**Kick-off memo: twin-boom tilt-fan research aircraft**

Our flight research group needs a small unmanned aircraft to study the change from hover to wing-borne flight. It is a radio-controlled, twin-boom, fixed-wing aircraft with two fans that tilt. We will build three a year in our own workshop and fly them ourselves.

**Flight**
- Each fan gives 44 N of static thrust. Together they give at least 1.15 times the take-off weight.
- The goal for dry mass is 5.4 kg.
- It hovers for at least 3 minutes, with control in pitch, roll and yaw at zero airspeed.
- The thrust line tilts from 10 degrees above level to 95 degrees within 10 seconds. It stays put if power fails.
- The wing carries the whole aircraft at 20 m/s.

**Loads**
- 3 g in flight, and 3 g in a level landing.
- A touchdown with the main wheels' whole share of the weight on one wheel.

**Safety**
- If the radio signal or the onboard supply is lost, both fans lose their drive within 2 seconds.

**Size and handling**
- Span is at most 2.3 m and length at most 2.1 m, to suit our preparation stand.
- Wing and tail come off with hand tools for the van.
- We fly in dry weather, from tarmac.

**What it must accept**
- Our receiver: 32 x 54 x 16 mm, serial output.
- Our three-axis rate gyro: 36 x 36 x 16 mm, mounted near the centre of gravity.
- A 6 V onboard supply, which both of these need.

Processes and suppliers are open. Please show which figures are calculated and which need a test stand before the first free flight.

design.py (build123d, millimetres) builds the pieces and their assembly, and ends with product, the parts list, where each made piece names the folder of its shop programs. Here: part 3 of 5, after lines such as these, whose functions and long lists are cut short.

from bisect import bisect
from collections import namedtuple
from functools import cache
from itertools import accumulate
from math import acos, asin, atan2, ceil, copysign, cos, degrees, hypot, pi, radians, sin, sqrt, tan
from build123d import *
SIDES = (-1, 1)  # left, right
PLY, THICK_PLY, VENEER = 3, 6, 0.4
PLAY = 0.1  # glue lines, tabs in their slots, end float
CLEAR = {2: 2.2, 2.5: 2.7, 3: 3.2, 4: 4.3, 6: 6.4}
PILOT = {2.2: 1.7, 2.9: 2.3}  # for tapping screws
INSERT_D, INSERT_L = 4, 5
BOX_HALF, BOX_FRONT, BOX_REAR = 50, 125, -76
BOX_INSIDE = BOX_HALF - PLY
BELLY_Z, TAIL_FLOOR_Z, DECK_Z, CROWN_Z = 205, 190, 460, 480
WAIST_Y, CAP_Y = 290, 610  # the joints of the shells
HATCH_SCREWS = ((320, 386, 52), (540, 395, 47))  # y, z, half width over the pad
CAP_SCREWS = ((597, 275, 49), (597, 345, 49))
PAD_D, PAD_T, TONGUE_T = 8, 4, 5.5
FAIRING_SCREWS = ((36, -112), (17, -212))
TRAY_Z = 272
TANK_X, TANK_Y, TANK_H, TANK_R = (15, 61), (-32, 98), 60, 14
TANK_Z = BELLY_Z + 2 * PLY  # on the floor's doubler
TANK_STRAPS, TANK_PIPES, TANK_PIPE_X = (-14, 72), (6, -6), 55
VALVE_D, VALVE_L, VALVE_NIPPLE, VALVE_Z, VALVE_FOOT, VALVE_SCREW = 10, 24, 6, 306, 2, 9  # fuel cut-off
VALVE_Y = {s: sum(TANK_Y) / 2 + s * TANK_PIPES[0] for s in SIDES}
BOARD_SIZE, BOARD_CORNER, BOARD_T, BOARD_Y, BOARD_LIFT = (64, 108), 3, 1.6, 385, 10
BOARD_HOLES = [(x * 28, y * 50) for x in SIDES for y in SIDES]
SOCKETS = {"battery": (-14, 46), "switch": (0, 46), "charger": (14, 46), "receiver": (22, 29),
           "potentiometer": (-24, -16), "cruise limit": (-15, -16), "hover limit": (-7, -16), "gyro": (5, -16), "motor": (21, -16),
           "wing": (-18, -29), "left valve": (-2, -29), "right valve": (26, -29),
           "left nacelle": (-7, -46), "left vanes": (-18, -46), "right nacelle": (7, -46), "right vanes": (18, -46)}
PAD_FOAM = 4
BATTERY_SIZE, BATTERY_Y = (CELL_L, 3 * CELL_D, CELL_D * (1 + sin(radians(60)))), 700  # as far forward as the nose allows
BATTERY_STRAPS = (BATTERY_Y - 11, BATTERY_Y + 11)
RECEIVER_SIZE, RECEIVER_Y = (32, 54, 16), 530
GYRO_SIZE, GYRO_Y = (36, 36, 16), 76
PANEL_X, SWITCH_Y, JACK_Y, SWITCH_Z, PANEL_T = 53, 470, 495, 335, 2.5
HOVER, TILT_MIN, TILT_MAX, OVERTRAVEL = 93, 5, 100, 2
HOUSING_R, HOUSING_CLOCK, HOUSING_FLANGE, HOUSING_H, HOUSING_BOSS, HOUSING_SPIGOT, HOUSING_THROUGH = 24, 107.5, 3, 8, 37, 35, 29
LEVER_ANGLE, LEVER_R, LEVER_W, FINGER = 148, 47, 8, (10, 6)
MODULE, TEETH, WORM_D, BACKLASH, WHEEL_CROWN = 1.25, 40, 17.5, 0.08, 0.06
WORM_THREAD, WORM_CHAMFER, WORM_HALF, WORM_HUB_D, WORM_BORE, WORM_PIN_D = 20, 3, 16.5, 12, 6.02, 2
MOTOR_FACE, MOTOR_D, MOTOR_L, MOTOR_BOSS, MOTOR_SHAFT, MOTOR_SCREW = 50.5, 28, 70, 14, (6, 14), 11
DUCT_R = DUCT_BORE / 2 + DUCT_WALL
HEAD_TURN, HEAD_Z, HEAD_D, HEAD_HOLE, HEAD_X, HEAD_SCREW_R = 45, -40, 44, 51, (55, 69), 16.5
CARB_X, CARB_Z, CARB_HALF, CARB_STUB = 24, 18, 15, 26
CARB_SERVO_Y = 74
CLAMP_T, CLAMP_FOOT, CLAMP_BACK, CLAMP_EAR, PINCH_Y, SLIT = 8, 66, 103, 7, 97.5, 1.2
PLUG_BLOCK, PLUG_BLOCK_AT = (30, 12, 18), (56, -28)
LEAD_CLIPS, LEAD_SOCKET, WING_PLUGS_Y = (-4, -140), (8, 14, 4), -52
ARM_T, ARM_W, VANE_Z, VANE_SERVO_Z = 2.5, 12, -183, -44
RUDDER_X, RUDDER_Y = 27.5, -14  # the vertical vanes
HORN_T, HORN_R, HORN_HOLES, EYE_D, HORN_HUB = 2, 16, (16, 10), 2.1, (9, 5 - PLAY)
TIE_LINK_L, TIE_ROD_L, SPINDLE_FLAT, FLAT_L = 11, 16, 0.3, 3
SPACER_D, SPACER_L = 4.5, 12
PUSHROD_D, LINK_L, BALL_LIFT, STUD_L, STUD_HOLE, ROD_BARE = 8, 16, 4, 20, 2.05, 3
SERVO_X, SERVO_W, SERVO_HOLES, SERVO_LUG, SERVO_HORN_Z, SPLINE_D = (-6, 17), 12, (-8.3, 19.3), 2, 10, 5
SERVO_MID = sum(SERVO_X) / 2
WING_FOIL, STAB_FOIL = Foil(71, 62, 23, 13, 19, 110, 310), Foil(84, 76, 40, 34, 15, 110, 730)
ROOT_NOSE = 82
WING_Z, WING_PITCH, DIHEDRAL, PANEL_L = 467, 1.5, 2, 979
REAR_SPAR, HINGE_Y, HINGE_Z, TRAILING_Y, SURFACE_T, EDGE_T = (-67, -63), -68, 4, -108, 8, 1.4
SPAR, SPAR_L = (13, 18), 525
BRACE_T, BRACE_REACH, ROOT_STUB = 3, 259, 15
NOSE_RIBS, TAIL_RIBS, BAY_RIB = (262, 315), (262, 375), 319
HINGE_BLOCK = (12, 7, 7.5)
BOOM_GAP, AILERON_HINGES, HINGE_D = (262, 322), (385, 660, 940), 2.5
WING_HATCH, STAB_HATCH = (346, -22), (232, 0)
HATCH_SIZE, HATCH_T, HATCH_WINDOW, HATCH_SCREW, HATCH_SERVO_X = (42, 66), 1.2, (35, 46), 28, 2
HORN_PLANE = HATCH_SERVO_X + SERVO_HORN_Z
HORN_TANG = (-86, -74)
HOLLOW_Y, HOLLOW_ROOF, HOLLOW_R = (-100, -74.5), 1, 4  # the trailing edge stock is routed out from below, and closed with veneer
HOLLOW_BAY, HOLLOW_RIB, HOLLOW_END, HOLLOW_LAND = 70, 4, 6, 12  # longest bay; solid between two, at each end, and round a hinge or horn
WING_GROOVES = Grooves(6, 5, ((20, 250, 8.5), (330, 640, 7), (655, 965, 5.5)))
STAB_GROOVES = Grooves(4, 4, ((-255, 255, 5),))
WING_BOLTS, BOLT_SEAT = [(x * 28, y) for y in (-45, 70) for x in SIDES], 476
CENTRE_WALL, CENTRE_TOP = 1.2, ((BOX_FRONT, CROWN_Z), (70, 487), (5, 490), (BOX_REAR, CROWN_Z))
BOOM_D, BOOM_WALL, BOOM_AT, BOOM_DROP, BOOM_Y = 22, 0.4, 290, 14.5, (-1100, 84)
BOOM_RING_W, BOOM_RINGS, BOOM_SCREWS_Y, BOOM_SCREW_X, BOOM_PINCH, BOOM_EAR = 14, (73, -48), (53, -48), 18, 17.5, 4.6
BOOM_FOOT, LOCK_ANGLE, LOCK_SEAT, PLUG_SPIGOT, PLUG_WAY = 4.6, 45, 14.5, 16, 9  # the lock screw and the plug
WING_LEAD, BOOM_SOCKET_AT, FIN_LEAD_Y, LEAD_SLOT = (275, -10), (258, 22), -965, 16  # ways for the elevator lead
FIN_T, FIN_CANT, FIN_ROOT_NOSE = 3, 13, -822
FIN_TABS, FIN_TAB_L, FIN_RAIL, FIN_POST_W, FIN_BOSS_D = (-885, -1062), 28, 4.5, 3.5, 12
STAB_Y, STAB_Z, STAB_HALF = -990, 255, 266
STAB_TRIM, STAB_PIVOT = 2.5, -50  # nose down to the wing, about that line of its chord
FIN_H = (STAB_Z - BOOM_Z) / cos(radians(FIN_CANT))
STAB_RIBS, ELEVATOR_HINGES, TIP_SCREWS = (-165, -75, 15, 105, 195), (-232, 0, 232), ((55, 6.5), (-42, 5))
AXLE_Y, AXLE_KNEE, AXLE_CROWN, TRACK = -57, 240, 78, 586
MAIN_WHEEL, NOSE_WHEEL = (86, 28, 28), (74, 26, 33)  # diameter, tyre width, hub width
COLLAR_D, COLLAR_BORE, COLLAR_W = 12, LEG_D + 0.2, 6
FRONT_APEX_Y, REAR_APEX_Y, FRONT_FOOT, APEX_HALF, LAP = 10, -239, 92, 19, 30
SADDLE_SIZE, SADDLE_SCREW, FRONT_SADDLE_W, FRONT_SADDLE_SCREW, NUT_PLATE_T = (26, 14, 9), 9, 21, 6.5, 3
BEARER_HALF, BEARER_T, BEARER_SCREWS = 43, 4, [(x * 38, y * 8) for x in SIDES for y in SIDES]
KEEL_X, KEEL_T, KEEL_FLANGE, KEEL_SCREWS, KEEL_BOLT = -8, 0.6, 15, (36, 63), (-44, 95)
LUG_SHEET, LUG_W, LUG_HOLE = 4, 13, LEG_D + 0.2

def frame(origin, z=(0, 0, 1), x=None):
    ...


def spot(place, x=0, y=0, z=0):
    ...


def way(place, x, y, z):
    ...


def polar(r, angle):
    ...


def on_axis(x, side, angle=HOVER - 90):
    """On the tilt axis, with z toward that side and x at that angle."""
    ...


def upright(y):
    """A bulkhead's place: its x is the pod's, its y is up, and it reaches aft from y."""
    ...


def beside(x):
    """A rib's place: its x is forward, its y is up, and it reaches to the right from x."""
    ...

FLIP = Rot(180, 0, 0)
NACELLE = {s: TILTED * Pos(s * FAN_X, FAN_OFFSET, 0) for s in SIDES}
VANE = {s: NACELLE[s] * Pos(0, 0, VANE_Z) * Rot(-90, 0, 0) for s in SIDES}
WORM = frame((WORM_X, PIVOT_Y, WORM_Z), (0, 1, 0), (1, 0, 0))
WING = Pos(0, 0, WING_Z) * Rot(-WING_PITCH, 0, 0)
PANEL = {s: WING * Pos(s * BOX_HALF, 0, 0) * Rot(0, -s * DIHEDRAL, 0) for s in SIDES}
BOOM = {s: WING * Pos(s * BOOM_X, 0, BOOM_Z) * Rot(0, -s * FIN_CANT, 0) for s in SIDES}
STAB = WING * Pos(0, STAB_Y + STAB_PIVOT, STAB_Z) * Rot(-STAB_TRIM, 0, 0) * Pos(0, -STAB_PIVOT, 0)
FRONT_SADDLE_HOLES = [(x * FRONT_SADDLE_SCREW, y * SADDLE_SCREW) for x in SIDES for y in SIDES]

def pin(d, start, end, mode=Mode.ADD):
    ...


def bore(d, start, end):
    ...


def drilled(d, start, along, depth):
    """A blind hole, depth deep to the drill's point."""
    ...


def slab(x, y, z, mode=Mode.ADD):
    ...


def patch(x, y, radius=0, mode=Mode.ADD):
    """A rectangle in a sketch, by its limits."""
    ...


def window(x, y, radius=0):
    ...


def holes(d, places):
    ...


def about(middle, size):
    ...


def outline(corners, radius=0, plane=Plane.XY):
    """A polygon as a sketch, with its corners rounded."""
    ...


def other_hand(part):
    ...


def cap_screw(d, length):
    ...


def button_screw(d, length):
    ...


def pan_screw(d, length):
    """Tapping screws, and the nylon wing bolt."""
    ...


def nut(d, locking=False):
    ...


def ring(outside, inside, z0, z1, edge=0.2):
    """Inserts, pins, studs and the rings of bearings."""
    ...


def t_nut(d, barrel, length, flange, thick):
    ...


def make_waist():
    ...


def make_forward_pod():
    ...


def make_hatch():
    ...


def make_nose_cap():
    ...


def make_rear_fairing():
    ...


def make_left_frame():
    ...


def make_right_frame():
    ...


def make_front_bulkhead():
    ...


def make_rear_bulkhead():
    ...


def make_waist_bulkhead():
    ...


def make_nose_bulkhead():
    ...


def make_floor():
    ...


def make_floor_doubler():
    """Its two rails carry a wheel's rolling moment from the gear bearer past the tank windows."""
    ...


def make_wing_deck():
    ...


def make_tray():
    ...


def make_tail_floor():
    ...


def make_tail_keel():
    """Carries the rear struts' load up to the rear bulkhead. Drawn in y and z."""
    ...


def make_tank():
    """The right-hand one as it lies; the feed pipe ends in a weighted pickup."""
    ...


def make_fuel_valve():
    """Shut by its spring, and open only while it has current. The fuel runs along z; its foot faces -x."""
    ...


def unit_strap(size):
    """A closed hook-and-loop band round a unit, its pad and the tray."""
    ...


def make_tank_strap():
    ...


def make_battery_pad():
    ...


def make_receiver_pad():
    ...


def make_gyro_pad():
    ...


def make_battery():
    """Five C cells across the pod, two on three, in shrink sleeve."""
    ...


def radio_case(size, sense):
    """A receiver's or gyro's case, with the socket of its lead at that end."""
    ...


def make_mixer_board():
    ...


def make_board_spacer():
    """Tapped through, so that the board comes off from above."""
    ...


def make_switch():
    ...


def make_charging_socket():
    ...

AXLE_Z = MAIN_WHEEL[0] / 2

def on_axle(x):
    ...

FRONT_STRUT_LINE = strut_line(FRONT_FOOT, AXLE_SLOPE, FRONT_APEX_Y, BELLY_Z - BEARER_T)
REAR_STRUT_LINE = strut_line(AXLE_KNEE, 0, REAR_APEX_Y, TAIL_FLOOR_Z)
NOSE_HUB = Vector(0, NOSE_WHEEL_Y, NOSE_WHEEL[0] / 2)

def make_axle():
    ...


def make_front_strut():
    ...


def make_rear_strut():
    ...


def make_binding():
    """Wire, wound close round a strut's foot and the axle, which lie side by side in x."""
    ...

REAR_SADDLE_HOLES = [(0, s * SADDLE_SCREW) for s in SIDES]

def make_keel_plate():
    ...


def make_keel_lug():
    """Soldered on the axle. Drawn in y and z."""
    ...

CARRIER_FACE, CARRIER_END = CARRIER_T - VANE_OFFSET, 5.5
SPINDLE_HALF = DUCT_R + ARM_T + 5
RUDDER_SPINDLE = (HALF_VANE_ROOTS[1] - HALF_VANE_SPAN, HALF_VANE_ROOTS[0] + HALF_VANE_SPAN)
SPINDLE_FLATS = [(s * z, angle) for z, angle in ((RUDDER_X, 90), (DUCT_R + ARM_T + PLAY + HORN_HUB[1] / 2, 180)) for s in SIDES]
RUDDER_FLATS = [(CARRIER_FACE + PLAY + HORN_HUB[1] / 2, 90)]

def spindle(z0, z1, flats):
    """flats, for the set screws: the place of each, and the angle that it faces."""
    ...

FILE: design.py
def make_vane_spindle():
    return spindle(-SPINDLE_HALF, SPINDLE_HALF, SPINDLE_FLATS)


def make_vertical_spindle():
    return spindle(*RUDDER_SPINDLE, RUDDER_FLATS)


# ---------------------------------------------------------------- wing and stabilizer; sections are drawn in y and z
def foil_top(foil, y, under=0):
    """Height of the upper skin at y, or of a line so far under it."""
    radius, past = (foil.front_r, y - foil.crest_front) if y > foil.crest_front else (foil.back_r, max(foil.crest_back - y, 0))
    return foil.thick - radius + sqrt((radius - under) ** 2 - past ** 2)


def foil_band(foil, y0, y1, under=VENEER, floor=VENEER):
    """The section between y0 and y1, from the floor up to the skin."""
    marks = [y0, *(y for y in (foil.crest_back, foil.crest_front) if y0 < y < y1), y1]
    top = lambda y: (y, foil_top(foil, y, under))
    with BuildSketch() as band:
        with BuildLine():
            Polyline(top(y1), (y1, floor), (y0, floor), top(y0))
            for a, b in zip(marks, marks[1:]):
                if foil.crest_back <= a and b <= foil.crest_front:
                    Line(top(a), top(b))
                else:
                    ThreePointArc(top(a), top((a + b) / 2), top(b))
        make_face()
    return band.sketch


def nose_curves(foil, nose):
    """Control points of the lower and the upper curve, from the nose back to the skins' edges."""
    joint, high, reach = foil.nose_joint, foil_top(foil, foil.nose_joint), 0.55 * (nose - foil.nose_joint)
    slope = asin((joint - foil.crest_front) / foil.front_r)
    return [(nose, 3.5), (nose, 0.5), (nose - 1.5, 0), (joint, 0)], [(nose, 3.5), (nose, 6), (joint + reach, high - reach * tan(slope)), (joint, high)]


def nose_section(foil, nose):
    lower, upper = nose_curves(foil, nose)
    with BuildSketch() as section:
        with BuildLine():
            Line(upper[-1], lower[-1])
            Bezier(*lower[::-1])
            Bezier(*upper)
        make_face()
    return section.sketch


def whole_section(foil):
    with BuildSketch() as section:
        add(nose_section(foil, foil.nose))
        add(foil_band(foil, REAR_SPAR[0], foil.nose_joint, 0, 0))
        add(outline([(REAR_SPAR[0], 0), (REAR_SPAR[0], foil_top(foil, REAR_SPAR[0])), (TRAILING_Y, EDGE_T), (TRAILING_Y, 0)]))
    return section.sketch


def along_span(section, x0, x1):
    with BuildPart() as part:
        with BuildSketch(Plane.YZ.offset(x0)):
            add(section)
        extrude(amount=x1 - x0, dir=(1, 0, 0))
    return part.part


def flat_piece(sketch, thick):
    with BuildPart() as part:
        extrude(sketch, thick, dir=(0, 0, 1))
    return part.part


def upper_skin(foil, x0, x1, lift=0):
    with BuildSketch() as skin:
        add(foil_band(foil, REAR_SPAR[0], foil.nose_joint, -lift, 0))
        add(foil_band(foil, REAR_SPAR[0], foil.nose_joint, VENEER - lift, 0), mode=Mode.SUBTRACT)
    return along_span(skin.sketch, x0, x1)


def hatch_opening(x, y):
    window(about(x, HATCH_WINDOW[0]), about(y, HATCH_WINDOW[1]))


def hatch_screws(x, y):
    return [(x, y + s * HATCH_SCREW) for s in SIDES]


def boom_screws(y):
    return [(BOOM_AT + s * BOOM_SCREW_X, y) for s in SIDES]


def boom_holes():
    window(about(WING_LEAD[0], 6), about(WING_LEAD[1], 10), 2)
    holes(CLEAR[3], [p for y in BOOM_SCREWS_Y for p in boom_screws(y)])


def make_wing_upper_skin():
    return upper_skin(WING_FOIL, 0, PANEL_L)


def make_wing_lower_skin():
    with BuildSketch() as skin:
        patch((0, PANEL_L), (REAR_SPAR[0], WING_FOIL.nose_joint))
        hatch_opening(*WING_HATCH)
        holes(CLEAR[3], hatch_screws(*WING_HATCH))
        boom_holes()
    return flat_piece(skin.sketch, VENEER)


def make_upper_doubler():
    """The doublers are cut with the grain at 45 degrees: they carry the tail's moment to the pod, at 110 N m2 of torsional stiffness."""
    return upper_skin(WING_FOIL, 0, TAIL_RIBS[1] + PLY, VENEER)


def make_lower_doubler():
    with BuildSketch() as skin:
        patch((0, BOOM_GAP[1]), (REAR_SPAR[0], WING_FOIL.nose_joint))
        boom_holes()
    return flat_piece(skin.sketch, VENEER)


def make_wing_spar():
    return along_span(foil_band(WING_FOIL, *SPAR), 0, SPAR_L)


# The cores keep the skins from buckling. Their limits along the span and the chord, and a channel for the leads
CORE_BACK = REAR_SPAR[1] + HINGE_BLOCK[1] + PLAY
CORES = {"Inner nose core": ((ROOT_STUB + PLAY, NOSE_RIBS[0]), (SPAR[1] + BRACE_T + PLAY, WING_FOIL.nose_joint)),
         "Inner tail core": ((ROOT_STUB + PLAY, TAIL_RIBS[0]), (REAR_SPAR[1], SPAR[0]), ((-17, -1), (6.5, 14))),
         "Middle nose core": ((NOSE_RIBS[1] + PLY, SPAR_L), (SPAR[1], WING_FOIL.nose_joint)),
         "Middle tail core": ((TAIL_RIBS[1] + PLY, SPAR_L), (CORE_BACK, SPAR[0])),
         "Outer core": ((SPAR_L, PANEL_L), (CORE_BACK, WING_FOIL.nose_joint))}


def core(span, chord, channel=None):
    with BuildSketch() as section:
        add(foil_band(WING_FOIL, *chord))
        if channel:
            window(*channel, 3)
    return along_span(section.sketch, *span)


def make_inner_nose_core():
    return core(*CORES["Inner nose core"])


def make_inner_tail_core():
    return core(*CORES["Inner tail core"])


def make_middle_nose_core():
    return core(*CORES["Middle nose core"])


def make_middle_tail_core():
    return core(*CORES["Middle tail core"])


def make_outer_core():
    return core(*CORES["Outer core"])


def make_hinge_block():
    """Backs a hinge point ahead of the rear spar."""
    length, deep, high = HINGE_BLOCK
    back, floor = REAR_SPAR[1] - HINGE_Y, VENEER - HINGE_Z
    with BuildPart() as block:
        slab(about(0, length), (back, back + deep), (floor, floor + high))
        bore(HINGE_D, (0, back, 0), (0, back + deep, 0))
    return block.part


def rear_spar(foil, x0, x1, hinges):
    corners = [(y, VENEER) for y in REAR_SPAR] + [(y, foil_top(foil, y, VENEER)) for y in REAR_SPAR[::-1]]
    with BuildPart() as spar:
        add(along_span(outline(corners), x0, x1))
        for x in hinges:
            bore(HINGE_D, (x, REAR_SPAR[0], HINGE_Z), (x, REAR_SPAR[1], HINGE_Z))
    return spar.part


def make_right_rear_spar():
    return rear_spar(WING_FOIL, 0, PANEL_L, AILERON_HINGES)


def make_left_rear_spar():
    return other_hand(make_right_rear_spar())


def leading_edge(foil, x0, x1, root_nose, grooves):
    ends = []
    for x, nose in ((x0, root_nose), (x1, foil.nose)):
        lower, upper = ([(x, *p) for p in curve] for curve in nose_curves(foil, nose))
        ends.append(Wire([Edge.make_line(upper[-1], lower[-1]), Edge.make_bezier(*lower[::-1]), Edge.make_bezier(*upper)]))
    with BuildPart() as edge:
        add(Solid.make_loft(ends, ruled=True))
        for start, end, depth in grooves.runs:
            with BuildPart(mode=Mode.SUBTRACT) as groove:
                with BuildSketch(Plane.XZ.offset(-foil.nose_joint)):
                    with Locations(((start + end) / 2, grooves.z)):
                        SlotCenterToCenter(end - start, grooves.d)
                extrude(amount=-depth)
                fillet(groove.faces().sort_by(Axis.Y)[-1].edges(), grooves.d / 2 - PLAY)
    return edge.part


def make_right_leading_edge():
    """Grooved from behind, but for its ends and the boom's bay."""
    return leading_edge(WING_FOIL, 0, PANEL_L, ROOT_NOSE, WING_GROOVES)


def make_left_leading_edge():
    return other_hand(make_right_leading_edge())


def rib(foil, y0, y1, lightening, floor=VENEER):
    """lightening: middle, length and height of each hole."""
    with BuildSketch() as shape:
        add(foil_band(foil, y0, y1, floor=floor))
        for y, length, high in lightening:
            with Locations((y, (foil_top(foil, y) + floor - VENEER) / 2)):
                SlotOverall(length, high, mode=Mode.SUBTRACT)
    return flat_piece(shape.sketch, PLY)


def make_nose_rib():
    return rib(WING_FOIL, SPAR[1], WING_FOIL.nose_joint, [(37, 28, 9)])


def make_bay_rib():
    """Stands on the rear boom plate."""
    return rib(WING_FOIL, REAR_SPAR[1], SPAR[0], [(-6, 24, 5.5)], VENEER + THICK_PLY)


def make_tail_rib():
    return rib(WING_FOIL, REAR_SPAR[1], SPAR[0], [(-8, 32, 10), (-40, 22, 6)])


def make_wing_tip():
    return flat_piece(whole_section(WING_FOIL), THICK_PLY)

def make_front_boom_plate():
    x = (NOSE_RIBS[0] + PLY, NOSE_RIBS[1])
    with BuildSketch() as plate:
        patch(x, (SPAR[1], WING_FOIL.nose_joint))
        window((x[0] + 6, x[1] - 6), (SPAR[1] + 5, BOOM_SCREWS_Y[0] - 8), 4)
        holes(INSERT_D, boom_screws(BOOM_SCREWS_Y[0]))
    return flat_piece(plate.sketch, THICK_PLY)


def make_rear_boom_plate():
    with BuildSketch() as plate:
        patch((TAIL_RIBS[0] + PLY, TAIL_RIBS[1]), (REAR_SPAR[1], SPAR[0]))
        hatch_opening(*WING_HATCH)
        window((BOOM_AT - 19, BAY_RIB - 1), (-38, SPAR[0] - 6), 5)
        holes(INSERT_D, hatch_screws(*WING_HATCH))
        holes(INSERT_D, boom_screws(BOOM_SCREWS_Y[1]))
    return flat_piece(plate.sketch, THICK_PLY)


# Trailing edge stock: its limits along the span, the front edge of its upper face in y and z, and where its hinges and its horn sit
Stock = namedtuple("Stock", "span crest hinges horns")
HINGE_DEPTH, SURFACE_NOSE, SURFACE_BEVEL = 12, HINGE_Y - 1, 2
STRIP = Stock((1, BOOM_GAP[0]), (REAR_SPAR[0], foil_top(WING_FOIL, REAR_SPAR[0])), (), ())
AILERON = Stock((BOOM_GAP[1], PANEL_L - 1), (SURFACE_NOSE - SURFACE_BEVEL, SURFACE_T), AILERON_HINGES, (WING_HATCH[0] + HORN_PLANE,))
ELEVATOR = Stock((1 - STAB_HALF, STAB_HALF - 1), AILERON.crest, ELEVATOR_HINGES, (STAB_HATCH[0] + HORN_PLANE,))


def stock_slope(stock):
    return degrees(atan2(stock.crest[1] - EDGE_T, stock.crest[0] - TRAILING_Y))


def hollows(stock):
    """The bays that are routed out, by their limits along the span."""
    lands = sorted(limit for x in (*stock.hinges, *stock.horns) for limit in about(x, HOLLOW_LAND))
    marks = [stock.span[0] + HOLLOW_END, *lands, stock.span[1] - HOLLOW_END]
    for x0, x1 in zip(marks[::2], marks[1::2]):
        if x1 - x0 > HOLLOW_LAND:
            count = ceil((x1 - x0) / HOLLOW_BAY)
            pitch = (x1 - x0 + HOLLOW_RIB) / count
            yield from ((x0 + k * pitch, x0 + (k + 1) * pitch - HOLLOW_RIB) for k in range(count))


def horn_slots(stock, mode=Mode.ADD):
    for x in stock.horns:
        with Locations((x, sum(HORN_TANG) / 2)):
            SlotOverall(HORN_TANG[1] - HORN_TANG[0] + HORN_T, HORN_T, rotation=90, mode=mode)


def trailing_stock(stock):
    """Hinged, it has a double bevel in front. The bays are square to the upper face."""
    nose = [(SURFACE_NOSE, HINGE_Z - 1.5), (SURFACE_NOSE, HINGE_Z + 1.5)] if stock.hinges else []
    roof = Plane((0, TRAILING_Y, EDGE_T), (1, 0, 0), (0, *polar(1, 90 + stock_slope(stock)))).offset(-HOLLOW_ROOF)
    with BuildPart() as edge:
        add(along_span(outline([*nose, stock.crest, (TRAILING_Y, EDGE_T), (TRAILING_Y, VENEER), (stock.crest[0], VENEER)]), *stock.span))
        with BuildSketch(roof):
            for bay in hollows(stock):
                patch(bay, [y - TRAILING_Y for y in HOLLOW_Y], HOLLOW_R)
        extrude(amount=-SURFACE_T, mode=Mode.SUBTRACT)
        for x in stock.hinges:
            drilled(HINGE_D, (x, SURFACE_NOSE, HINGE_Z), (0, -1, 0), HINGE_DEPTH)
        if stock.horns:
            with BuildSketch():
                horn_slots(stock)
            extrude(amount=SURFACE_T, mode=Mode.SUBTRACT)
    return edge.part


def stock_skin(stock):
    """Closes the bays from below."""
    with BuildSketch() as skin:
        patch(stock.span, (TRAILING_Y, stock.crest[0]))
        horn_slots(stock, Mode.SUBTRACT)
    return flat_piece(skin.sketch, VENEER)


def make_trailing_strip():
    return trailing_stock(STRIP)


def make_strip_skin():
    return stock_skin(STRIP)


def make_right_aileron():
    return trailing_stock(AILERON)


def make_left_aileron():
    return other_hand(make_right_aileron())


def make_aileron_skin():
    return stock_skin(AILERON)


def make_elevator():
    return trailing_stock(ELEVATOR)


def make_elevator_skin():
    return stock_skin(ELEVATOR)


def control_horn(sense):
    """Its tang is glued in the surface's slot; its eye lies square to the hinge, above (1) or below (-1)."""
    eye, (back, front) = HINGE_Z + sense * HORN_R, HORN_TANG
    end, root = (0, SURFACE_T) if sense > 0 else (5, 0)
    with BuildSketch() as horn:
        add(outline([(back, end), (front, end), (front, root + sense), (HINGE_Y + 2.5, eye - sense * 2.5), (HINGE_Y - 2.5, eye + sense * 2.5), (back, root)]))
        with Locations((HINGE_Y, eye)):
            Circle(3.6)
        holes(EYE_D, [(HINGE_Y, eye)])
    return flat_piece(horn.sketch, HORN_T)


def make_aileron_horn():
    return control_horn(-1)


def make_elevator_horn():
    return control_horn(1)


def hinge_half(sense):
    """A pinned hinge point: the fork (1) reaches along +y, the tongue (-1) along -y; the pin lies on x."""
    with BuildPart() as half:
        pin(2.2, (-1.1, 0, 0), (1.1, 0, 0))
        slab((-1.1, 1.1), (0, sense * 1.8), (-0.6, 0.6))
        if sense > 0:
            slab((-0.45, 0.45), (-2, 1.5), (-2, 2), Mode.SUBTRACT)
            pin(0.8, (-1, 0, 0), (1, 0, 0))
        else:
            slab((-0.4, 0.4), (-2, 2), (-2, 2), Mode.INTERSECT)
            bore(0.86, (-1, 0, 0), (1, 0, 0))
        pin(HINGE_D - 0.04, (0, sense * 1.7, 0), (0, sense * 11, 0))
    return half.part


def make_servo_hatch():
    """The servo lies on it, with its output along x."""
    with BuildPart() as hatch:
        with BuildSketch():
            RectangleRounded(*HATCH_SIZE, 4)
            window(about(HORN_PLANE, HORN_T + 1.5), (-13, 13))
            holes(CLEAR[3], hatch_screws(0, 0))
        extrude(amount=-HATCH_T)
        for s in SIDES:
            y = s * (SERVO_HOLES[1] - SERVO_MID)
            slab((HATCH_SERVO_X - 8, HATCH_SERVO_X), (y - s * 2.1, y + s * 3.4), (0, SERVO_W - 1))
            bore(PILOT[2.2], (HATCH_SERVO_X - 8, y, SERVO_W / 2), (HATCH_SERVO_X, y, SERVO_W / 2))
    return hatch.part


def make_wing_brace():
    """Joins the two spars at their dihedral. Drawn in x and z."""
    low, high = VENEER + PLAY, WING_FOIL.thick - VENEER - PLAY
    on_panel = lambda x, z: tuple(Vector(x, z).rotate(Axis.Z, DIHEDRAL) + Vector(BOX_HALF, 0))[:2]
    right = [on_panel(0, low), on_panel(BRACE_REACH, low), on_panel(BRACE_REACH, high), on_panel(0, high)]
    with BuildSketch() as brace:
        add(outline(right + [(-x, z) for x, z in right[::-1]]))
        for s in SIDES:
            for x, length, height in ((30, 34, 8), (66, 28, 10), (104, 38, 12), (147, 40, 12), (191, 40, 13), (234, 38, 13)):
                u, v = on_panel(x, WING_FOIL.thick / 2)
                with Locations((s * u, v)):
                    SlotOverall(length, height, rotation=s * DIHEDRAL, mode=Mode.SUBTRACT)
    return flat_piece(brace.sketch, BRACE_T)


def centre_body(inset):
    with BuildPart() as body:
        with BuildSketch(Plane.YZ):
            with BuildLine():
                top = [(min(max(y, BOX_REAR + inset), BOX_FRONT - inset), z - inset) for y, z in CENTRE_TOP]
                Spline(*top)
                Polyline(top[-1], (top[-1][0], DECK_Z), (top[0][0], DECK_Z), top[0])
            make_face()
        extrude(amount=BOX_HALF + 5, both=True)
        for s in SIDES:
            split(bisect_by=Plane(spot(PANEL[s], -s * inset), z_dir=way(PANEL[s], s, 0, 0)), keep=Keep.BOTTOM)
    return body.part


def make_wing_centre():
    """Caps the centre box, takes the wing bolts, and has a stub for each panel's skins. Its inside"""
    foil, stub = WING_FOIL, ROOT_STUB
    brace = (SPAR[1] - PLAY, SPAR[1] + BRACE_T + PLAY)
    with BuildPart() as inside:
        with Locations(WING):
            slab(about(0, 110), (brace[0] - 1.5, brace[1] + 1.5), (-20, 30))
        for x, y in WING_BOLTS:
            pin(11, (x, y, DECK_Z), (x, y, BOLT_SEAT))
            pin(15, (x, y, BOLT_SEAT - 4), (x, y, 500))
            slab((x, copysign(BOX_HALF, x)), about(y, 1.5), (DECK_Z, 500))
        add(centre_body(CENTRE_WALL / 2), mode=Mode.INTERSECT)
    with BuildPart() as centre:
        add(centre_body(0))
        add(centre_body(CENTRE_WALL), mode=Mode.SUBTRACT)
        add(inside.part)
        for s in SIDES:
            with Locations(PANEL[s]):
                for y0, y1 in ((REAR_SPAR[1] + PLAY, SPAR[0] - PLAY), (brace[1], foil.nose_joint - PLAY)):
                    add(along_span(foil_band(foil, y0, y1, VENEER + PLAY, VENEER + PLAY), *sorted((-s * 0.5, s * stub))))
                    add(along_span(foil_band(foil, y0 + 1.2, y1 - 1.2, 1.7, 1.7), *sorted((-s * 2, s * stub))), mode=Mode.SUBTRACT)
        with Locations(WING):
            slab(about(0, 110), brace, (-20, foil.thick - VENEER), Mode.SUBTRACT)
        for x, y in WING_BOLTS:
            bore(CLEAR[6], (x, y, DECK_Z), (x, y, BOLT_SEAT))
            bore(12.6, (x, y, BOLT_SEAT), (x, y, 500))
    return centre.part


# ---------------------------------------------------------------- booms and tail
BOOM_SLOT_W = FIN_T + PLAY
BOOM_TAB_SLOTS = [(y, FIN_TAB_L + BOOM_SLOT_W) for y in FIN_TABS]  # middle and length
BOOM_LEAD_SLOTS = [(FIN_LEAD_Y + 4, LEAD_SLOT)]  # potted with silicone round the lead
LOCK_WAYS = [Vector(s * cos(radians(LOCK_ANGLE)), 0, -sin(radians(LOCK_ANGLE))) for s in SIDES]  # a boom fits either side; the outer hole takes the screw


def make_boom():
    with BuildPart() as boom:
        ends = [(0, y, 0) for y in BOOM_Y]
        pin(BOOM_D, *ends)
        bore(BOOM_D - 2 * BOOM_WALL, *ends)
        for slots, through in ((BOOM_TAB_SLOTS, True), (BOOM_LEAD_SLOTS, False)):
            with BuildSketch():
                for y, length in slots:
                    with Locations((0, y)):
                        SlotOverall(length, BOOM_SLOT_W, rotation=90)
            extrude(amount=BOOM_D, both=through, mode=Mode.SUBTRACT)
        for out in LOCK_WAYS:
            bore(3, (0, BOOM_RINGS[0], 0), out * BOOM_D + (0, BOOM_RINGS[0], 0))
    return boom.part


def make_boom_plug():
    """The boom's nose: the lock screw goes into it, and the elevator's lead comes out of it with its plug. Its y is down."""
    r, spigot, hole = BOOM_D / 2, BOOM_D / 2 - BOOM_WALL - PLAY, PLUG_WAY / 2
    lock = Vector(0, 0, BOOM_RINGS[0] - BOOM_Y[1])
    with BuildPart() as plug:
        with BuildSketch(Plane.XZ):
            with BuildLine():
                Polyline((hole + 1, 10), (hole, 9.5), (hole, 8), (spigot - 3, 5.5), (spigot - 1, 0), (spigot - 1, -PLUG_SPIGOT), (spigot, -PLUG_SPIGOT), (spigot, 0), (r, 0), (r, 2))
                TangentArc((r, 2), (hole + 1, 10), tangent=(0, 1))
            make_face()
        revolve(axis=Axis.Z)
        for way_out in LOCK_WAYS:
            out = Vector(way_out.X, -way_out.Z)
            pin(6, lock + out * hole, lock + out * (spigot - 0.6))
            bore(PILOT[2.9], lock + out * hole, lock + out * r)
    return plug.part


def boom_clamp(ring_y, screw_y, locks=False):
    """A split ring under the wing; the boom's axis is y, and the ring's middle the origin."""
    foot, half = BOOM_DROP - BOOM_FOOT, BOOM_RING_W / 2
    with BuildPart() as clamp:
        with BuildSketch(Plane.XZ):
            Circle(BOOM_D / 2 + 3)
            patch((-9, 9), (0, BOOM_DROP - VENEER))
            patch(about(0, 2 * BOOM_EAR), (-BOOM_PINCH - 5.5, 0), 1.5)
        extrude(amount=half, both=True)
        with BuildSketch(Plane.XY.offset(foot)):
            y = screw_y - ring_y
            patch(about(0, 2 * BOOM_SCREW_X + 10), (y - half, half), 4)
            holes(CLEAR[3], [(s * BOOM_SCREW_X, y) for s in SIDES])
        extrude(amount=BOOM_FOOT - VENEER)
        for s, out in zip(SIDES, LOCK_WAYS * locks):
            out = out.rotate(Axis.Y, s * (DIHEDRAL - FIN_CANT))
            pin(7, out * BOOM_D / 2, out * LOCK_SEAT)
            bore(3, (0, 0, 0), out * LOCK_SEAT)
        bore(BOOM_D + 0.04, (0, min(y, 0) - half, 0), (0, half, 0))
        slab(about(0, SLIT), (-half, half), (-30, 0), Mode.SUBTRACT)
        bore(CLEAR[3], (-BOOM_EAR, 0, -BOOM_PINCH), (BOOM_EAR, 0, -BOOM_PINCH))
    return clamp.part


def make_front_boom_clamp():
    return boom_clamp(BOOM_RINGS[0], BOOM_SCREWS_Y[0], True)


def make_rear_boom_clamp():
    return boom_clamp(BOOM_RINGS[1], BOOM_SCREWS_Y[1])


FIN_ROOT, FIN_TRAILING = BOOM_D / 2, STAB_Y + TRAILING_Y
FIN_NOSE = ((FIN_ROOT_NOSE, FIN_ROOT), (STAB_Y + STAB_FOIL.nose, FIN_H + 5))


def stab_foot(y):
    """How far up the fin the stabilizer's underside lies, at that line of its chord."""
    return FIN_H - (y - STAB_PIVOT) * sin(radians(STAB_TRIM)) / cos(radians(FIN_CANT))


FIN_SCREWS = [(STAB_Y + y, stab_foot(y) + z) for y, z in TIP_SCREWS]
FIN_LEAD_Z = stab_foot(FIN_LEAD_Y - STAB_Y) + 6


def fin_plan(inset=0):
    """In y and along the fin; its top covers the stabilizer's end. inset: from the leading and trailing edges."""
    nose = [(y - 1.05 * inset, z) for y, z in FIN_NOSE]
    crown = [(STAB_Y + y, FIN_H + 1 + foil_top(STAB_FOIL, y) / cos(radians(FIN_CANT))) for y in (70, 40, -10, -65)]
    top = [nose[1], *crown, (FIN_TRAILING + inset, FIN_H + 4)]
    with BuildSketch() as plan:
        with BuildLine():
            Spline(*top)
            Polyline(top[-1], (FIN_TRAILING + inset, FIN_ROOT), *nose)
        make_face()
    return plan.sketch


def make_fin_frame():
    """A post stands under each of the stabilizer's screws."""
    low, high, back = FIN_ROOT + FIN_RAIL + 2, FIN_H - 2.5, FIN_TRAILING + FIN_RAIL
    front_post, rear_post = (about(y, FIN_POST_W) for y, _ in FIN_SCREWS)
    sweep_back = (FIN_NOSE[1][0] - FIN_ROOT_NOSE) / (FIN_NOSE[1][1] - FIN_ROOT)
    nose = lambda z: (FIN_ROOT_NOSE - FIN_RAIL - 1 + sweep_back * (z - FIN_ROOT), z)
    with BuildPart() as fin:
        with BuildSketch():
            add(fin_plan())
            add(outline([nose(low), nose(high), (front_post[1], high), (front_post[1], low)], 4), mode=Mode.SUBTRACT)
            window((rear_post[1], front_post[0]), (low, FIN_LEAD_Z + 3), 4)
            window((back, rear_post[0]), (low, high), 4)
            window(about(FIN_LEAD_Y, 8), (0, FIN_LEAD_Z + 5))
            with Locations(*FIN_SCREWS):
                Circle(FIN_BOSS_D / 2)
            for y in FIN_TABS:
                patch(about(y, FIN_TAB_L), (0.2 - FIN_ROOT, FIN_ROOT))
            holes(2.4, FIN_SCREWS)
        extrude(amount=FIN_T)
        for (y0, z0), (y1, z1), out in ((*FIN_NOSE, 1), ((FIN_TRAILING, FIN_ROOT), (FIN_TRAILING, FIN_H), -1)):  # round edges
            along = Vector(y1 - y0, z1 - z0).normalized()
            with BuildSketch(Plane(Vector(y0, z0, FIN_T / 2) - along * 10, Vector(along.Y, -along.X) * out, along)):
                patch((-FIN_T / 2, 1), about(0, FIN_T + 1))
                holes(FIN_T, [(-FIN_T / 2, 0)])
            extrude(amount=FIN_H + 40, mode=Mode.SUBTRACT)
    return fin.part


def fin_skin(lead):
    with BuildSketch() as skin:
        add(fin_plan(FIN_T / 2))
        holes(2.4, FIN_SCREWS)
        if lead:
            window(about(FIN_LEAD_Y, 6), about(FIN_LEAD_Z, 10), 2)
    return flat_piece(skin.sketch, VENEER)


def make_outer_fin_skin():
    return fin_skin(False)


def make_inner_fin_skin():
    return fin_skin(True)


HORN_SLOT = (about(STAB_HATCH[0] + HORN_PLANE, HORN_T + 2), about(STAB_HATCH[1] - SERVO_MID, 18))


def make_stabilizer_upper_skin():
    with BuildPart() as skin:
        add(upper_skin(STAB_FOIL, -STAB_HALF, STAB_HALF))
        slab(*HORN_SLOT, (0, STAB_FOIL.thick), Mode.SUBTRACT)
    return skin.part


def make_stabilizer_lower_skin():
    with BuildSketch() as skin:
        patch((-STAB_HALF, STAB_HALF), (REAR_SPAR[0], STAB_FOIL.nose_joint))
        hatch_opening(*STAB_HATCH)
        holes(CLEAR[3], hatch_screws(*STAB_HATCH))
    return flat_piece(skin.sketch, VENEER)


def make_stabilizer_leading_edge():
    return leading_edge(STAB_FOIL, -STAB_HALF, STAB_HALF, STAB_FOIL.nose, STAB_GROOVES)


def make_stabilizer_spar():
    return rear_spar(STAB_FOIL, -STAB_HALF, STAB_HALF, ELEVATOR_HINGES)


def make_stabilizer_rib():
    return rib(STAB_FOIL, REAR_SPAR[1], STAB_FOIL.nose_joint, [(45, 40, 8), (0, 40, 8), (-41, 30, 5)])


def make_servo_plate():
    with BuildSketch() as plate:
        patch((STAB_RIBS[-1] + PLY, STAB_HATCH[0] + 24), about(STAB_HATCH[1], HATCH_SIZE[1] + 4))
        hatch_opening(*STAB_HATCH)
        window((STAB_RIBS[-1] + PLY, STAB_HATCH[0] - HATCH_SIZE[0] / 2 - 1), about(STAB_HATCH[1], HATCH_WINDOW[1] + 10))
        holes(INSERT_D, hatch_screws(*STAB_HATCH))
    return flat_piece(plate.sketch, THICK_PLY)


def make_right_stabilizer_tip():
    """Plugs the end of the stabilizer, and meets the leaning fin."""
    foil, fin = STAB_FOIL, STAB.inverse() * BOOM[1] * Pos(-FIN_T / 2 - VENEER, 0, 0)
    with BuildPart() as tip:
        add(along_span(whole_section(foil), STAB_HALF, STAB_HALF + 20))
        add(along_span(foil_band(foil, REAR_SPAR[1] + PLAY, foil.nose_joint - PLAY, VENEER + PLAY, VENEER + PLAY), STAB_HALF - 5, STAB_HALF))
        for y0, y1 in ((TIP_SCREWS[1][0] + 3, TIP_SCREWS[0][0] - 3), (TIP_SCREWS[0][0] + 3, foil.nose_joint - 1.2), (REAR_SPAR[1] + 1.2, TIP_SCREWS[1][0] - 3)):
            add(along_span(foil_band(foil, y0, y1, 1.4, 1.4), STAB_HALF - 5, STAB_HALF + 20), mode=Mode.SUBTRACT)
        wedge = [(REAR_SPAR[0] + 2, 1), (REAR_SPAR[0] + 2, foil_top(foil, REAR_SPAR[0]) - 1), (TRAILING_Y + 8, 1.9), (TRAILING_Y + 8, 1)]
        add(along_span(outline(wedge), STAB_HALF + 1, STAB_HALF + 20), mode=Mode.SUBTRACT)
        split(bisect_by=Plane(fin.position, z_dir=way(fin, 1, 0, 0)), keep=Keep.BOTTOM)
        for y, z in FIN_SCREWS:
            bore(PILOT[2.2], spot(fin, 0, y, z), spot(fin, -10.5, y, z))
    return tip.part


def make_left_stabilizer_tip():
    return other_hand(make_right_stabilizer_tip())


# ---------------------------------------------------------------- where the pieces stand; of a pair, the left one comes first
UP, DOWN, LEFT, RIGHT, FORE, AFT = (0, 0, 1), (0, 0, -1), (-1, 0, 0), (1, 0, 0), (0, 1, 0), (0, -1, 0)
HERE, OVER = Location(), Rot(0, 180, 0)
PLACES = {}


def copies(name, piece, *places):
    PLACES[name] = places or (HERE,)
    return [place * piece for place in PLACES[name]]


def pair(frames, *places):
    """The same places in the left and in the right frame."""
    return [frames[s] * place for s in SIDES for place in places or (HERE,)]


def in_panels(thick, spans):
    """Ribs, by the distance of their inner face from the root."""
    return [PANEL[s] * beside(x if s > 0 else -x - thick) for s in SIDES for x in spans]


def from_roots(length):
    return [PANEL[-1] * Pos(-length, 0, 0), PANEL[1]]


def on_skins(z, thick):
    """Flat pieces of the right panel, turned over for the left one."""
    return [PANEL[-1] * Pos(0, 0, z + thick) * OVER, PANEL[1] * Pos(0, 0, z)]


HOUSING = {s: on_axis(s * BOX_HALF, s, HOUSING_CLOCK) for s in SIDES}
FLANGE_SCREWS = [Pos(*polar(HOUSING_R, 120 * k), HOUSING_FLANGE) for k in range(3)]
HUBS = {-1: on_axis(-BOX_HALF - HOUSING_H, -1, LEVER_ANGLE), 1: on_axis(BOX_HALF + HOUSING_H, 1)}
POT = on_axis(-BOX_INSIDE, 1, HOUSING_CLOCK)
WORM_MESHED = WORM * Rot(0, 0, 90 + TEETH * (HOVER - 90))
WORM_BEARINGS = [WORM * Pos(0, 0, -WORM_HALF) * FLIP, WORM * Pos(0, 0, WORM_HALF)]
MOTOR = WORM * Pos(0, 0, MOTOR_FACE)
COVER = {s: NACELLE[s] * frame((0, -CLAMP_BACK, 0), FORE, LEFT) for s in SIDES}
PLUGS = {s: COVER[s] * Pos(s * PLUG_BLOCK_AT[0], PLUG_BLOCK_AT[1]) for s in SIDES}
HEAD = frame((HEAD_X[0], 0, HEAD_Z), RIGHT, FORE)
THROTTLE, MIXTURE = (frame((CARB_X, 0, CARB_Z), out, UP) for out in (AFT, FORE))
CARB_SERVOS = [at * Pos(0, 0, CARB_SERVO_Y) * FLIP for at in (THROTTLE, MIXTURE)]
ARMS = [frame((s * DUCT_R, 0, 0), (s, 0, 0), UP) for s in SIDES]
INNER_ARM = {s: NACELLE[s] * ARMS[s < 0] for s in SIDES}
OUTER_ARM = {s: NACELLE[s] * ARMS[s > 0] for s in SIDES}
VANE_SERVO = {s: OUTER_ARM[s] * Pos(VANE_SERVO_Z, 0, ARM_T + SPACER_L + SERVO_LUG) * OVER for s in SIDES}
VANE_LEVER = {s: OUTER_ARM[s] * Pos(VANE_Z, 0, ARM_T + PLAY) * Rot(0, 0, s * 90) for s in SIDES}
RUDDERS = [Pos(s * RUDDER_X, RUDDER_Y, 0) for s in SIDES]
RUDDER_SERVO = Pos(0, RUDDER_Y, CARRIER_FACE + SPACER_L + SERVO_LUG) * FLIP
RUDDER_LEVERS = [at * Pos(0, 0, CARRIER_FACE + PLAY) * Rot(0, 0, -90) for at in RUDDERS]
LEVER_SCREW = frame((SPINDLE_FLAT - HORN_HUB[0] / 2, 0, HORN_HUB[1] / 2), LEFT)
WHEELS = [frame((s * TRACK / 2, AXLE_Y, AXLE_Z), (s, 0, 0), FORE) for s in SIDES]
COLLARS = [at * Pos(0, 0, s * (MAIN_WHEEL[2] / 2 + COLLAR_W / 2 + 2 * PLAY)) * Rot(0, 0, 180) for at in WHEELS for s in SIDES]
NOSE_AXLE = frame(NOSE_HUB, RIGHT, FORE)
KEEL_GUIDE = frame((KEEL_X, *KEEL_BOLT), RIGHT)
FRONT_SADDLE, REAR_SADDLE = (frame((0, y, z), RIGHT, AFT) for y, z in ((FRONT_APEX_Y, BELLY_Z - BEARER_T), (REAR_APEX_Y, TAIL_FLOOR_Z)))
SADDLE_SCREWS = [at * frame((x, SADDLE_SIZE[2], z), FORE) for at, screws in ((FRONT_SADDLE, FRONT_SADDLE_HOLES), (REAR_SADDLE, REAR_SADDLE_HOLES)) for z, x in screws]
BINDINGS = [frame((heel + on_axle(s * foot)) / 2, tip - heel, heel - on_axle(s * foot))
            for line, foot in ((FRONT_STRUT_LINE, FRONT_FOOT), (REAR_STRUT_LINE, AXLE_KNEE)) for s in SIDES for heel, tip in [map(Vector, line[::s][-2:])]]
TANKS = {s: Pos(s * sum(TANK_X) / 2, sum(TANK_Y) / 2, TANK_Z + TANK_H / 2) * Rot(0, 0, 90 - s * 90) for s in SIDES}
VALVES = {s: Pos(s * BOX_HALF, VALVE_Y[s], VALVE_Z) * Rot(0, 0, 90 - s * 90) for s in SIDES}
BATTERY, RECEIVER, GYRO = (Pos(0, y, TRAY_Z + PLY + PAD_FOAM) for y in (BATTERY_Y, RECEIVER_Y, GYRO_Y))
BOARD = Pos(0, BOARD_Y, TRAY_Z + PLY + BOARD_LIFT)
SWITCH, JACK = (frame((PANEL_X, y, SWITCH_Z), RIGHT, FORE) for y in (SWITCH_Y, JACK_Y))
BOOM_CLAMPS = [{s: PANEL[s] * Pos(s * BOOM_AT, y, -BOOM_DROP) for s in SIDES} for y in BOOM_RINGS]
BOOM_SCREWS = [PANEL[s] * Pos(s * x, y) for s in SIDES for row in BOOM_SCREWS_Y for x, y in boom_screws(row)]
BOOM_LOCKS = [BOOM[s] * frame(out * LOCK_SEAT + (0, BOOM_RINGS[0], 0), out) for s, out in zip(SIDES, LOCK_WAYS)]

# The left aileron, the right one and the elevator: frame, side, hatch, hinges, and whether the horns point up or down
Surface = namedtuple("Surface", "place side hatch hinges sense")
SURFACES = [*(Surface(PANEL[s], s, WING_HATCH, AILERON_HINGES, -1) for s in SIDES), Surface(STAB, 1, STAB_HATCH, ELEVATOR_HINGES, 1)]
HATCHES = [f.place * Pos(f.side * f.hatch[0], f.hatch[1]) * Rot(0, 0, 90 - f.side * 90) for f in SURFACES]
SERVO_SOCKETS = [f.place * frame((f.side * f.hatch[0], f.hatch[1] + HATCH_WINDOW[1] / 2 - LEAD_SOCKET[2] - 0.7, LEAD_SOCKET[0] / 2), FORE, (0, 0, f.side))
                 for f in SURFACES]  # on edge on the hatches, and they come out with them; their y points outboard
BOOM_SOCKET = PANEL[1] * Pos(*BOOM_SOCKET_AT, -VENEER) * OVER
SURFACE_SERVOS = [f.place * frame((f.side * (f.hatch[0] + HATCH_SERVO_X), f.hatch[1] - SERVO_MID, SERVO_W / 2), (f.side, 0, 0), FORE) for f in SURFACES]
SURFACE_ARMS = [at * Rot(0, 0, 90 * f.side * f.sense) for at, f in zip(SURFACE_SERVOS, SURFACES)]
HORNS = [f.place * beside(f.side * (f.hatch[0] + HORN_PLANE) - HORN_T / 2) for f in SURFACES]
HINGES = [f.place * Pos(f.side * x, HINGE_Y, HINGE_Z) for f in SURFACES for x in f.hinges]
VANE_ARMS = [VANE_SERVO[s] * Rot(0, 0, s * 90) for s in SIDES]

# Five parallel linkages, two for the vanes and three for the surfaces: the eyes of the servo's arm and of the lever, with z toward the balls
EYES = [(arm * Pos(HORN_R, 0, SERVO_HORN_Z) * FLIP, VANE_LEVER[s] * Pos(HORN_R, 0, HORN_HUB[1] - HORN_T / 2)) for arm, s in zip(VANE_ARMS, SIDES)]
EYES += [(arm * Pos(HORN_R, 0, SERVO_HORN_Z), f.place * frame((f.side * (f.hatch[0] + HORN_PLANE), HINGE_Y, HINGE_Z + f.sense * HORN_R), (f.side, 0, 0)))
         for arm, f in zip(SURFACE_ARMS, SURFACES)]
BALLS = [[Vector(spot(eye, 0, 0, HORN_T / 2 + BALL_LIFT)) for eye in eyes] for eyes in EYES]
LINKS = [[frame(a, way(eyes[0], *UP), b - a) for a, b in (balls, balls[::-1])] for balls, eyes in zip(BALLS, EYES)]

# Four ties from a servo's arm to the lever of a vertical vane; of each pair one lies over the levers and one under them
TIE_EYES = [[VANE[s] * Pos(x, RUDDER_Y - r, CARRIER_FACE + PLAY + HORN_HUB[1] - HORN_T / 2) * turn for x in (0, vane * RUDDER_X)]
            for s in SIDES for vane, r, turn in zip(SIDES, HORN_HOLES, (HERE, FLIP))]
TIE_BALLS = [[Vector(spot(eye, 0, 0, HORN_T / 2 + BALL_LIFT)) for eye in eyes] for eyes in TIE_EYES]
TIES = [[frame(a, way(eyes[0], *UP), b - a) for a, b in (balls, balls[::-1])] for balls, eyes in zip(TIE_BALLS, TIE_EYES)]


def stud_between(k, length):
    return LINKS[k][0] * frame((((BALLS[k][1] - BALLS[k][0]).length - length) / 2, 0, 0), LEFT)


# ---------------------------------------------------------------- words for the product's list
def every(*names):
    return [f"{name}-{k + 1}" for name in names for k in range(len(PLACES[name]))]


def share(k, parts, *names):
    """The k-th of so many equal shares of each piece's copies."""
    return [copy for name in names for n in [len(PLACES[name]) // parts] for copy in every(name)[k * n:(k + 1) * n]]


def of_side(side, *names):
    return share(side > 0, 2, *names)


def place_of(copy):
    name, number = copy.rsplit("-", 1)
    return PLACES[name][int(number) - 1]


def rounded(vector):
    return [round(v, 4) + 0 for v in vector]


def put(names, direction, travel, **more):
    return [{"put": [names] if isinstance(names, str) else names, "from": rounded(direction), "travel": travel, **more}]


def fit(names, travel, local=UP):
    """Each copy comes from that side of its own; those that come the same way share a step."""
    steps = {}
    for copy in names:
        steps.setdefault(tuple(rounded(way(place_of(copy), *local))), []).append(copy)
    return [step for direction, alike in steps.items() for step in put(alike, direction, travel)]


def group(name, first, *steps):
    return [{"group": name, "steps": [{"put": [first] if isinstance(first, str) else first}, *(step for some in steps for step in some)]}]


def joined(how, ones, others):
    """Each of the ones to each of the others."""
    ones, others = ([names] if isinstance(names, str) else names for names in (ones, others))
    return [[a, b, how] for a in ones for b in others]


def matched(how, ones, others):
    """The ones, in equal shares, to the others in turn."""
    return [[a, others[k * len(others) // len(ones)], how] for k, a in enumerate(ones)]


def hinge(name, on, moves, place, reach=None, axis=UP, **more):
    limits = {} if reach is None else {"range": list(reach) if isinstance(reach, tuple) else [-reach, reach]}
    return {"name": name, "type": "hinge", "on": on, "moves": moves, "at": rounded(place.position), "axis": rounded(way(place, *axis)), **limits, **more}


def thread(male, d, pitch, start, end):
    return {"male": male, "d": d, "pitch": pitch, "from": list(start), "to": list(end)}


def lead(d, colour, *runs):
    """A cable along lines of corners, one line on each body, rounded to its bend radius; between the lines it hangs free."""
    through = []
    for body, *corners in runs:
        corners = [Vector(c) for c in corners]
        ways = [(b - a).normalized() for a, b in zip(corners, corners[1:])]
        marks = [(corners[0], ways[0])]
        for corner, a, b in zip(corners[1:], ways, ways[1:]):
            back = 3.4 * d * tan(radians(a.get_angle(b)) / 2)
            marks += [(corner - a * back, a), (corner + b * back, b)]
        through += [[body, rounded(p), rounded(along)] for p, along in (*marks, (corners[-1], ways[-1]))]
    return {"d": d, "finish": f"{colour} rubber", "through": through}


def within(place, *points):
    return [spot(place, *p) for p in points]

def plugged(name, z, lane=None):
    """Down into that plug of the board from the height z; lane: the x at which the cable comes through the bulkheads."""
    x, y, top = spot(BOARD, *SOCKETS[name], BOARD_T)
    return [(lane, WAIST_Y + 10, z)] * (lane not in (None, x)) + [(x, y, z), (x, y, top)]


def made(material, finish, *names, **more):
    return {name: {"folder": name.lower().replace(" ", "_"), "material": material, "finish": finish, **more} for name in names}


def bought(what, *names, **more):
    return {name: {"bought": what, **more} for name in names}


if __name__ == "__main__":
    assembly = Compound(children=[
        # ---- pod
        *copies("Right frame", make_right_frame(), beside(BOX_INSIDE)),  # Right frame
        *copies("Left frame", make_left_frame(), beside(-BOX_HALF)),  # Left frame
        *copies("Front bulkhead", make_front_bulkhead(), upright(BOX_FRONT)),  # Front bulkhead
        *copies("Rear bulkhead", make_rear_bulkhead(), upright(BOX_REAR + PLY)),  # Rear bulkhead
        *copies("Waist bulkhead", make_waist_bulkhead(), upright(WAIST_Y + PLY)),  # Waist bulkhead
        *copies("Nose bulkhead", make_nose_bulkhead(), upright(CAP_Y)),  # Nose bulkhead
        *copies("Floor", make_floor(), Pos(0, 0, BELLY_Z)),  # Floor
        *copies("Floor doubler", make_floor_doubler(), Pos(0, 0, BELLY_Z + PLY)),  # Floor doubler
        *copies("Wing deck", make_wing_deck(), Pos(0, 0, DECK_Z - THICK_PLY)),  # Wing deck
        *copies("Tray", make_tray(), Pos(0, 0, TRAY_Z)),  # Tray
        *copies("Tail floor", make_tail_floor(), Pos(0, 0, TAIL_FLOOR_Z)),  # Tail floor
        *copies("Tail keel", make_tail_keel(), beside(-PLY / 2)),  # Tail keel
        *copies("Waist", make_waist()),  # Waist
        *copies("Forward pod", make_forward_pod()),  # Forward pod
        *copies("Hatch", make_hatch()),  # Hatch
        *copies("Nose cap", make_nose_cap()),  # Nose cap
        *copies("Rear fairing", make_rear_fairing()),  # Rear fairing
        *copies("Hatch screw", button_screw(3, 8), *(frame((s * x, y, z), (s, 0, 0)) for y, z, x in HATCH_SCREWS for s in SIDES)),  # Hatch screw
        *copies("Nose cap screw", button_screw(3, 8), *(frame((s * x, y, z), (s, 0, 0)) for y, z, x in CAP_SCREWS for s in SIDES)),  # Nose cap screw
        *copies("Shell insert", ring(INSERT_D, 3, -INSERT_L, 0), *(at * Pos(0, 0, -PAD_T) for name in ("Hatch screw", "Nose cap screw") for at in PLACES[name])),  # Shell insert
        *copies("Fairing screw", pan_screw(2.2, 9.5), *(Pos(s * x, y, TAIL_FLOOR_Z) * FLIP for x, y in FAIRING_SCREWS for s in SIDES)),  # Fairing screw
        *copies("T-nut", t_nut(6, 7.5, THICK_PLY, 18, 1.2), *(Pos(x, y, DECK_Z - THICK_PLY) for x, y in WING_BOLTS)),  # T-nut
        # ---- tanks and radio
        *copies("Fuel tank", make_tank(), *pair(TANKS)),  # Fuel tank
        *copies("Tank strap", make_tank_strap(), *(Pos(0, y - sum(TANK_Y) / 2) * TANKS[s] for s in SIDES for y in TANK_STRAPS)),  # Tank strap
        *copies("Fuel valve", make_fuel_valve(), *pair(VALVES)),  # Fuel valve
        *copies("Valve screw", cap_screw(2, 8), *pair(VALVES, *(frame((VALVE_FOOT, s * VALVE_SCREW, 0), RIGHT) for s in SIDES))),  # Valve screw
        *copies("Valve nut", nut(2), *pair(VALVES, *(frame((-PLY, s * VALVE_SCREW, 0), LEFT) for s in SIDES))),  # Valve nut
        *copies("Battery", make_battery(), BATTERY),  # Battery
        *copies("Battery pad", make_battery_pad(), BATTERY * Pos(0, 0, -PAD_FOAM)),  # Battery pad
        *copies("Battery strap", unit_strap(BATTERY_SIZE), *(BATTERY * Pos(0, y - BATTERY_Y) for y in BATTERY_STRAPS)),  # Battery strap
        *copies("Receiver", radio_case(RECEIVER_SIZE, -1), RECEIVER),  # Receiver
        *copies("Receiver pad", make_receiver_pad(), RECEIVER * Pos(0, 0, -PAD_FOAM)),  # Receiver pad
        *copies("Receiver strap", unit_strap(RECEIVER_SIZE), RECEIVER),  # Receiver strap
        *copies("Gyro unit", radio_case(GYRO_SIZE, 1), GYRO),  # Gyro unit
        *copies("Gyro pad", make_gyro_pad(), GYRO * Pos(0, 0, -PAD_FOAM)),  # Gyro pad
        *copies("Mixer board", make_mixer_board(), BOARD),  # Mixer board
        *copies("Board spacer", make_board_spacer(), *(BOARD * Pos(x, y, -BOARD_LIFT) for x, y in BOARD_HOLES)),  # Board spacer
        *copies("Board screw", cap_screw(3, 6), *(BOARD * Pos(x, y, BOARD_T) for x, y in BOARD_HOLES)),  # Board screw
        *copies("Tray screw", button_screw(3, 8), *(BOARD * Pos(x, y, -BOARD_LIFT - PLY) * FLIP for x, y in BOARD_HOLES)),  # Tray screw
        *copies("Switch", make_switch(), SWITCH),  # Switch
        *copies("Charging socket", make_charging_socket(), JACK),  # Charging socket
        *copies("Socket nut", nut(8), JACK * Pos(0, 0, -PANEL_T) * FLIP),  # Socket nut
        # ---- undercarriage
        *copies("Axle", make_axle()),  # Axle
        *copies("Front strut", make_front_strut()),  # Front strut
        *copies("Rear strut", make_rear_strut()),  # Rear strut
        *copies("Binding", make_binding(), *BINDINGS),  # Binding
        *copies("Keel lug", make_keel_lug(), beside(KEEL_X - LUG_SHEET)),  # Keel lug
        *copies("Keel plate", make_keel_plate()),  # Keel plate
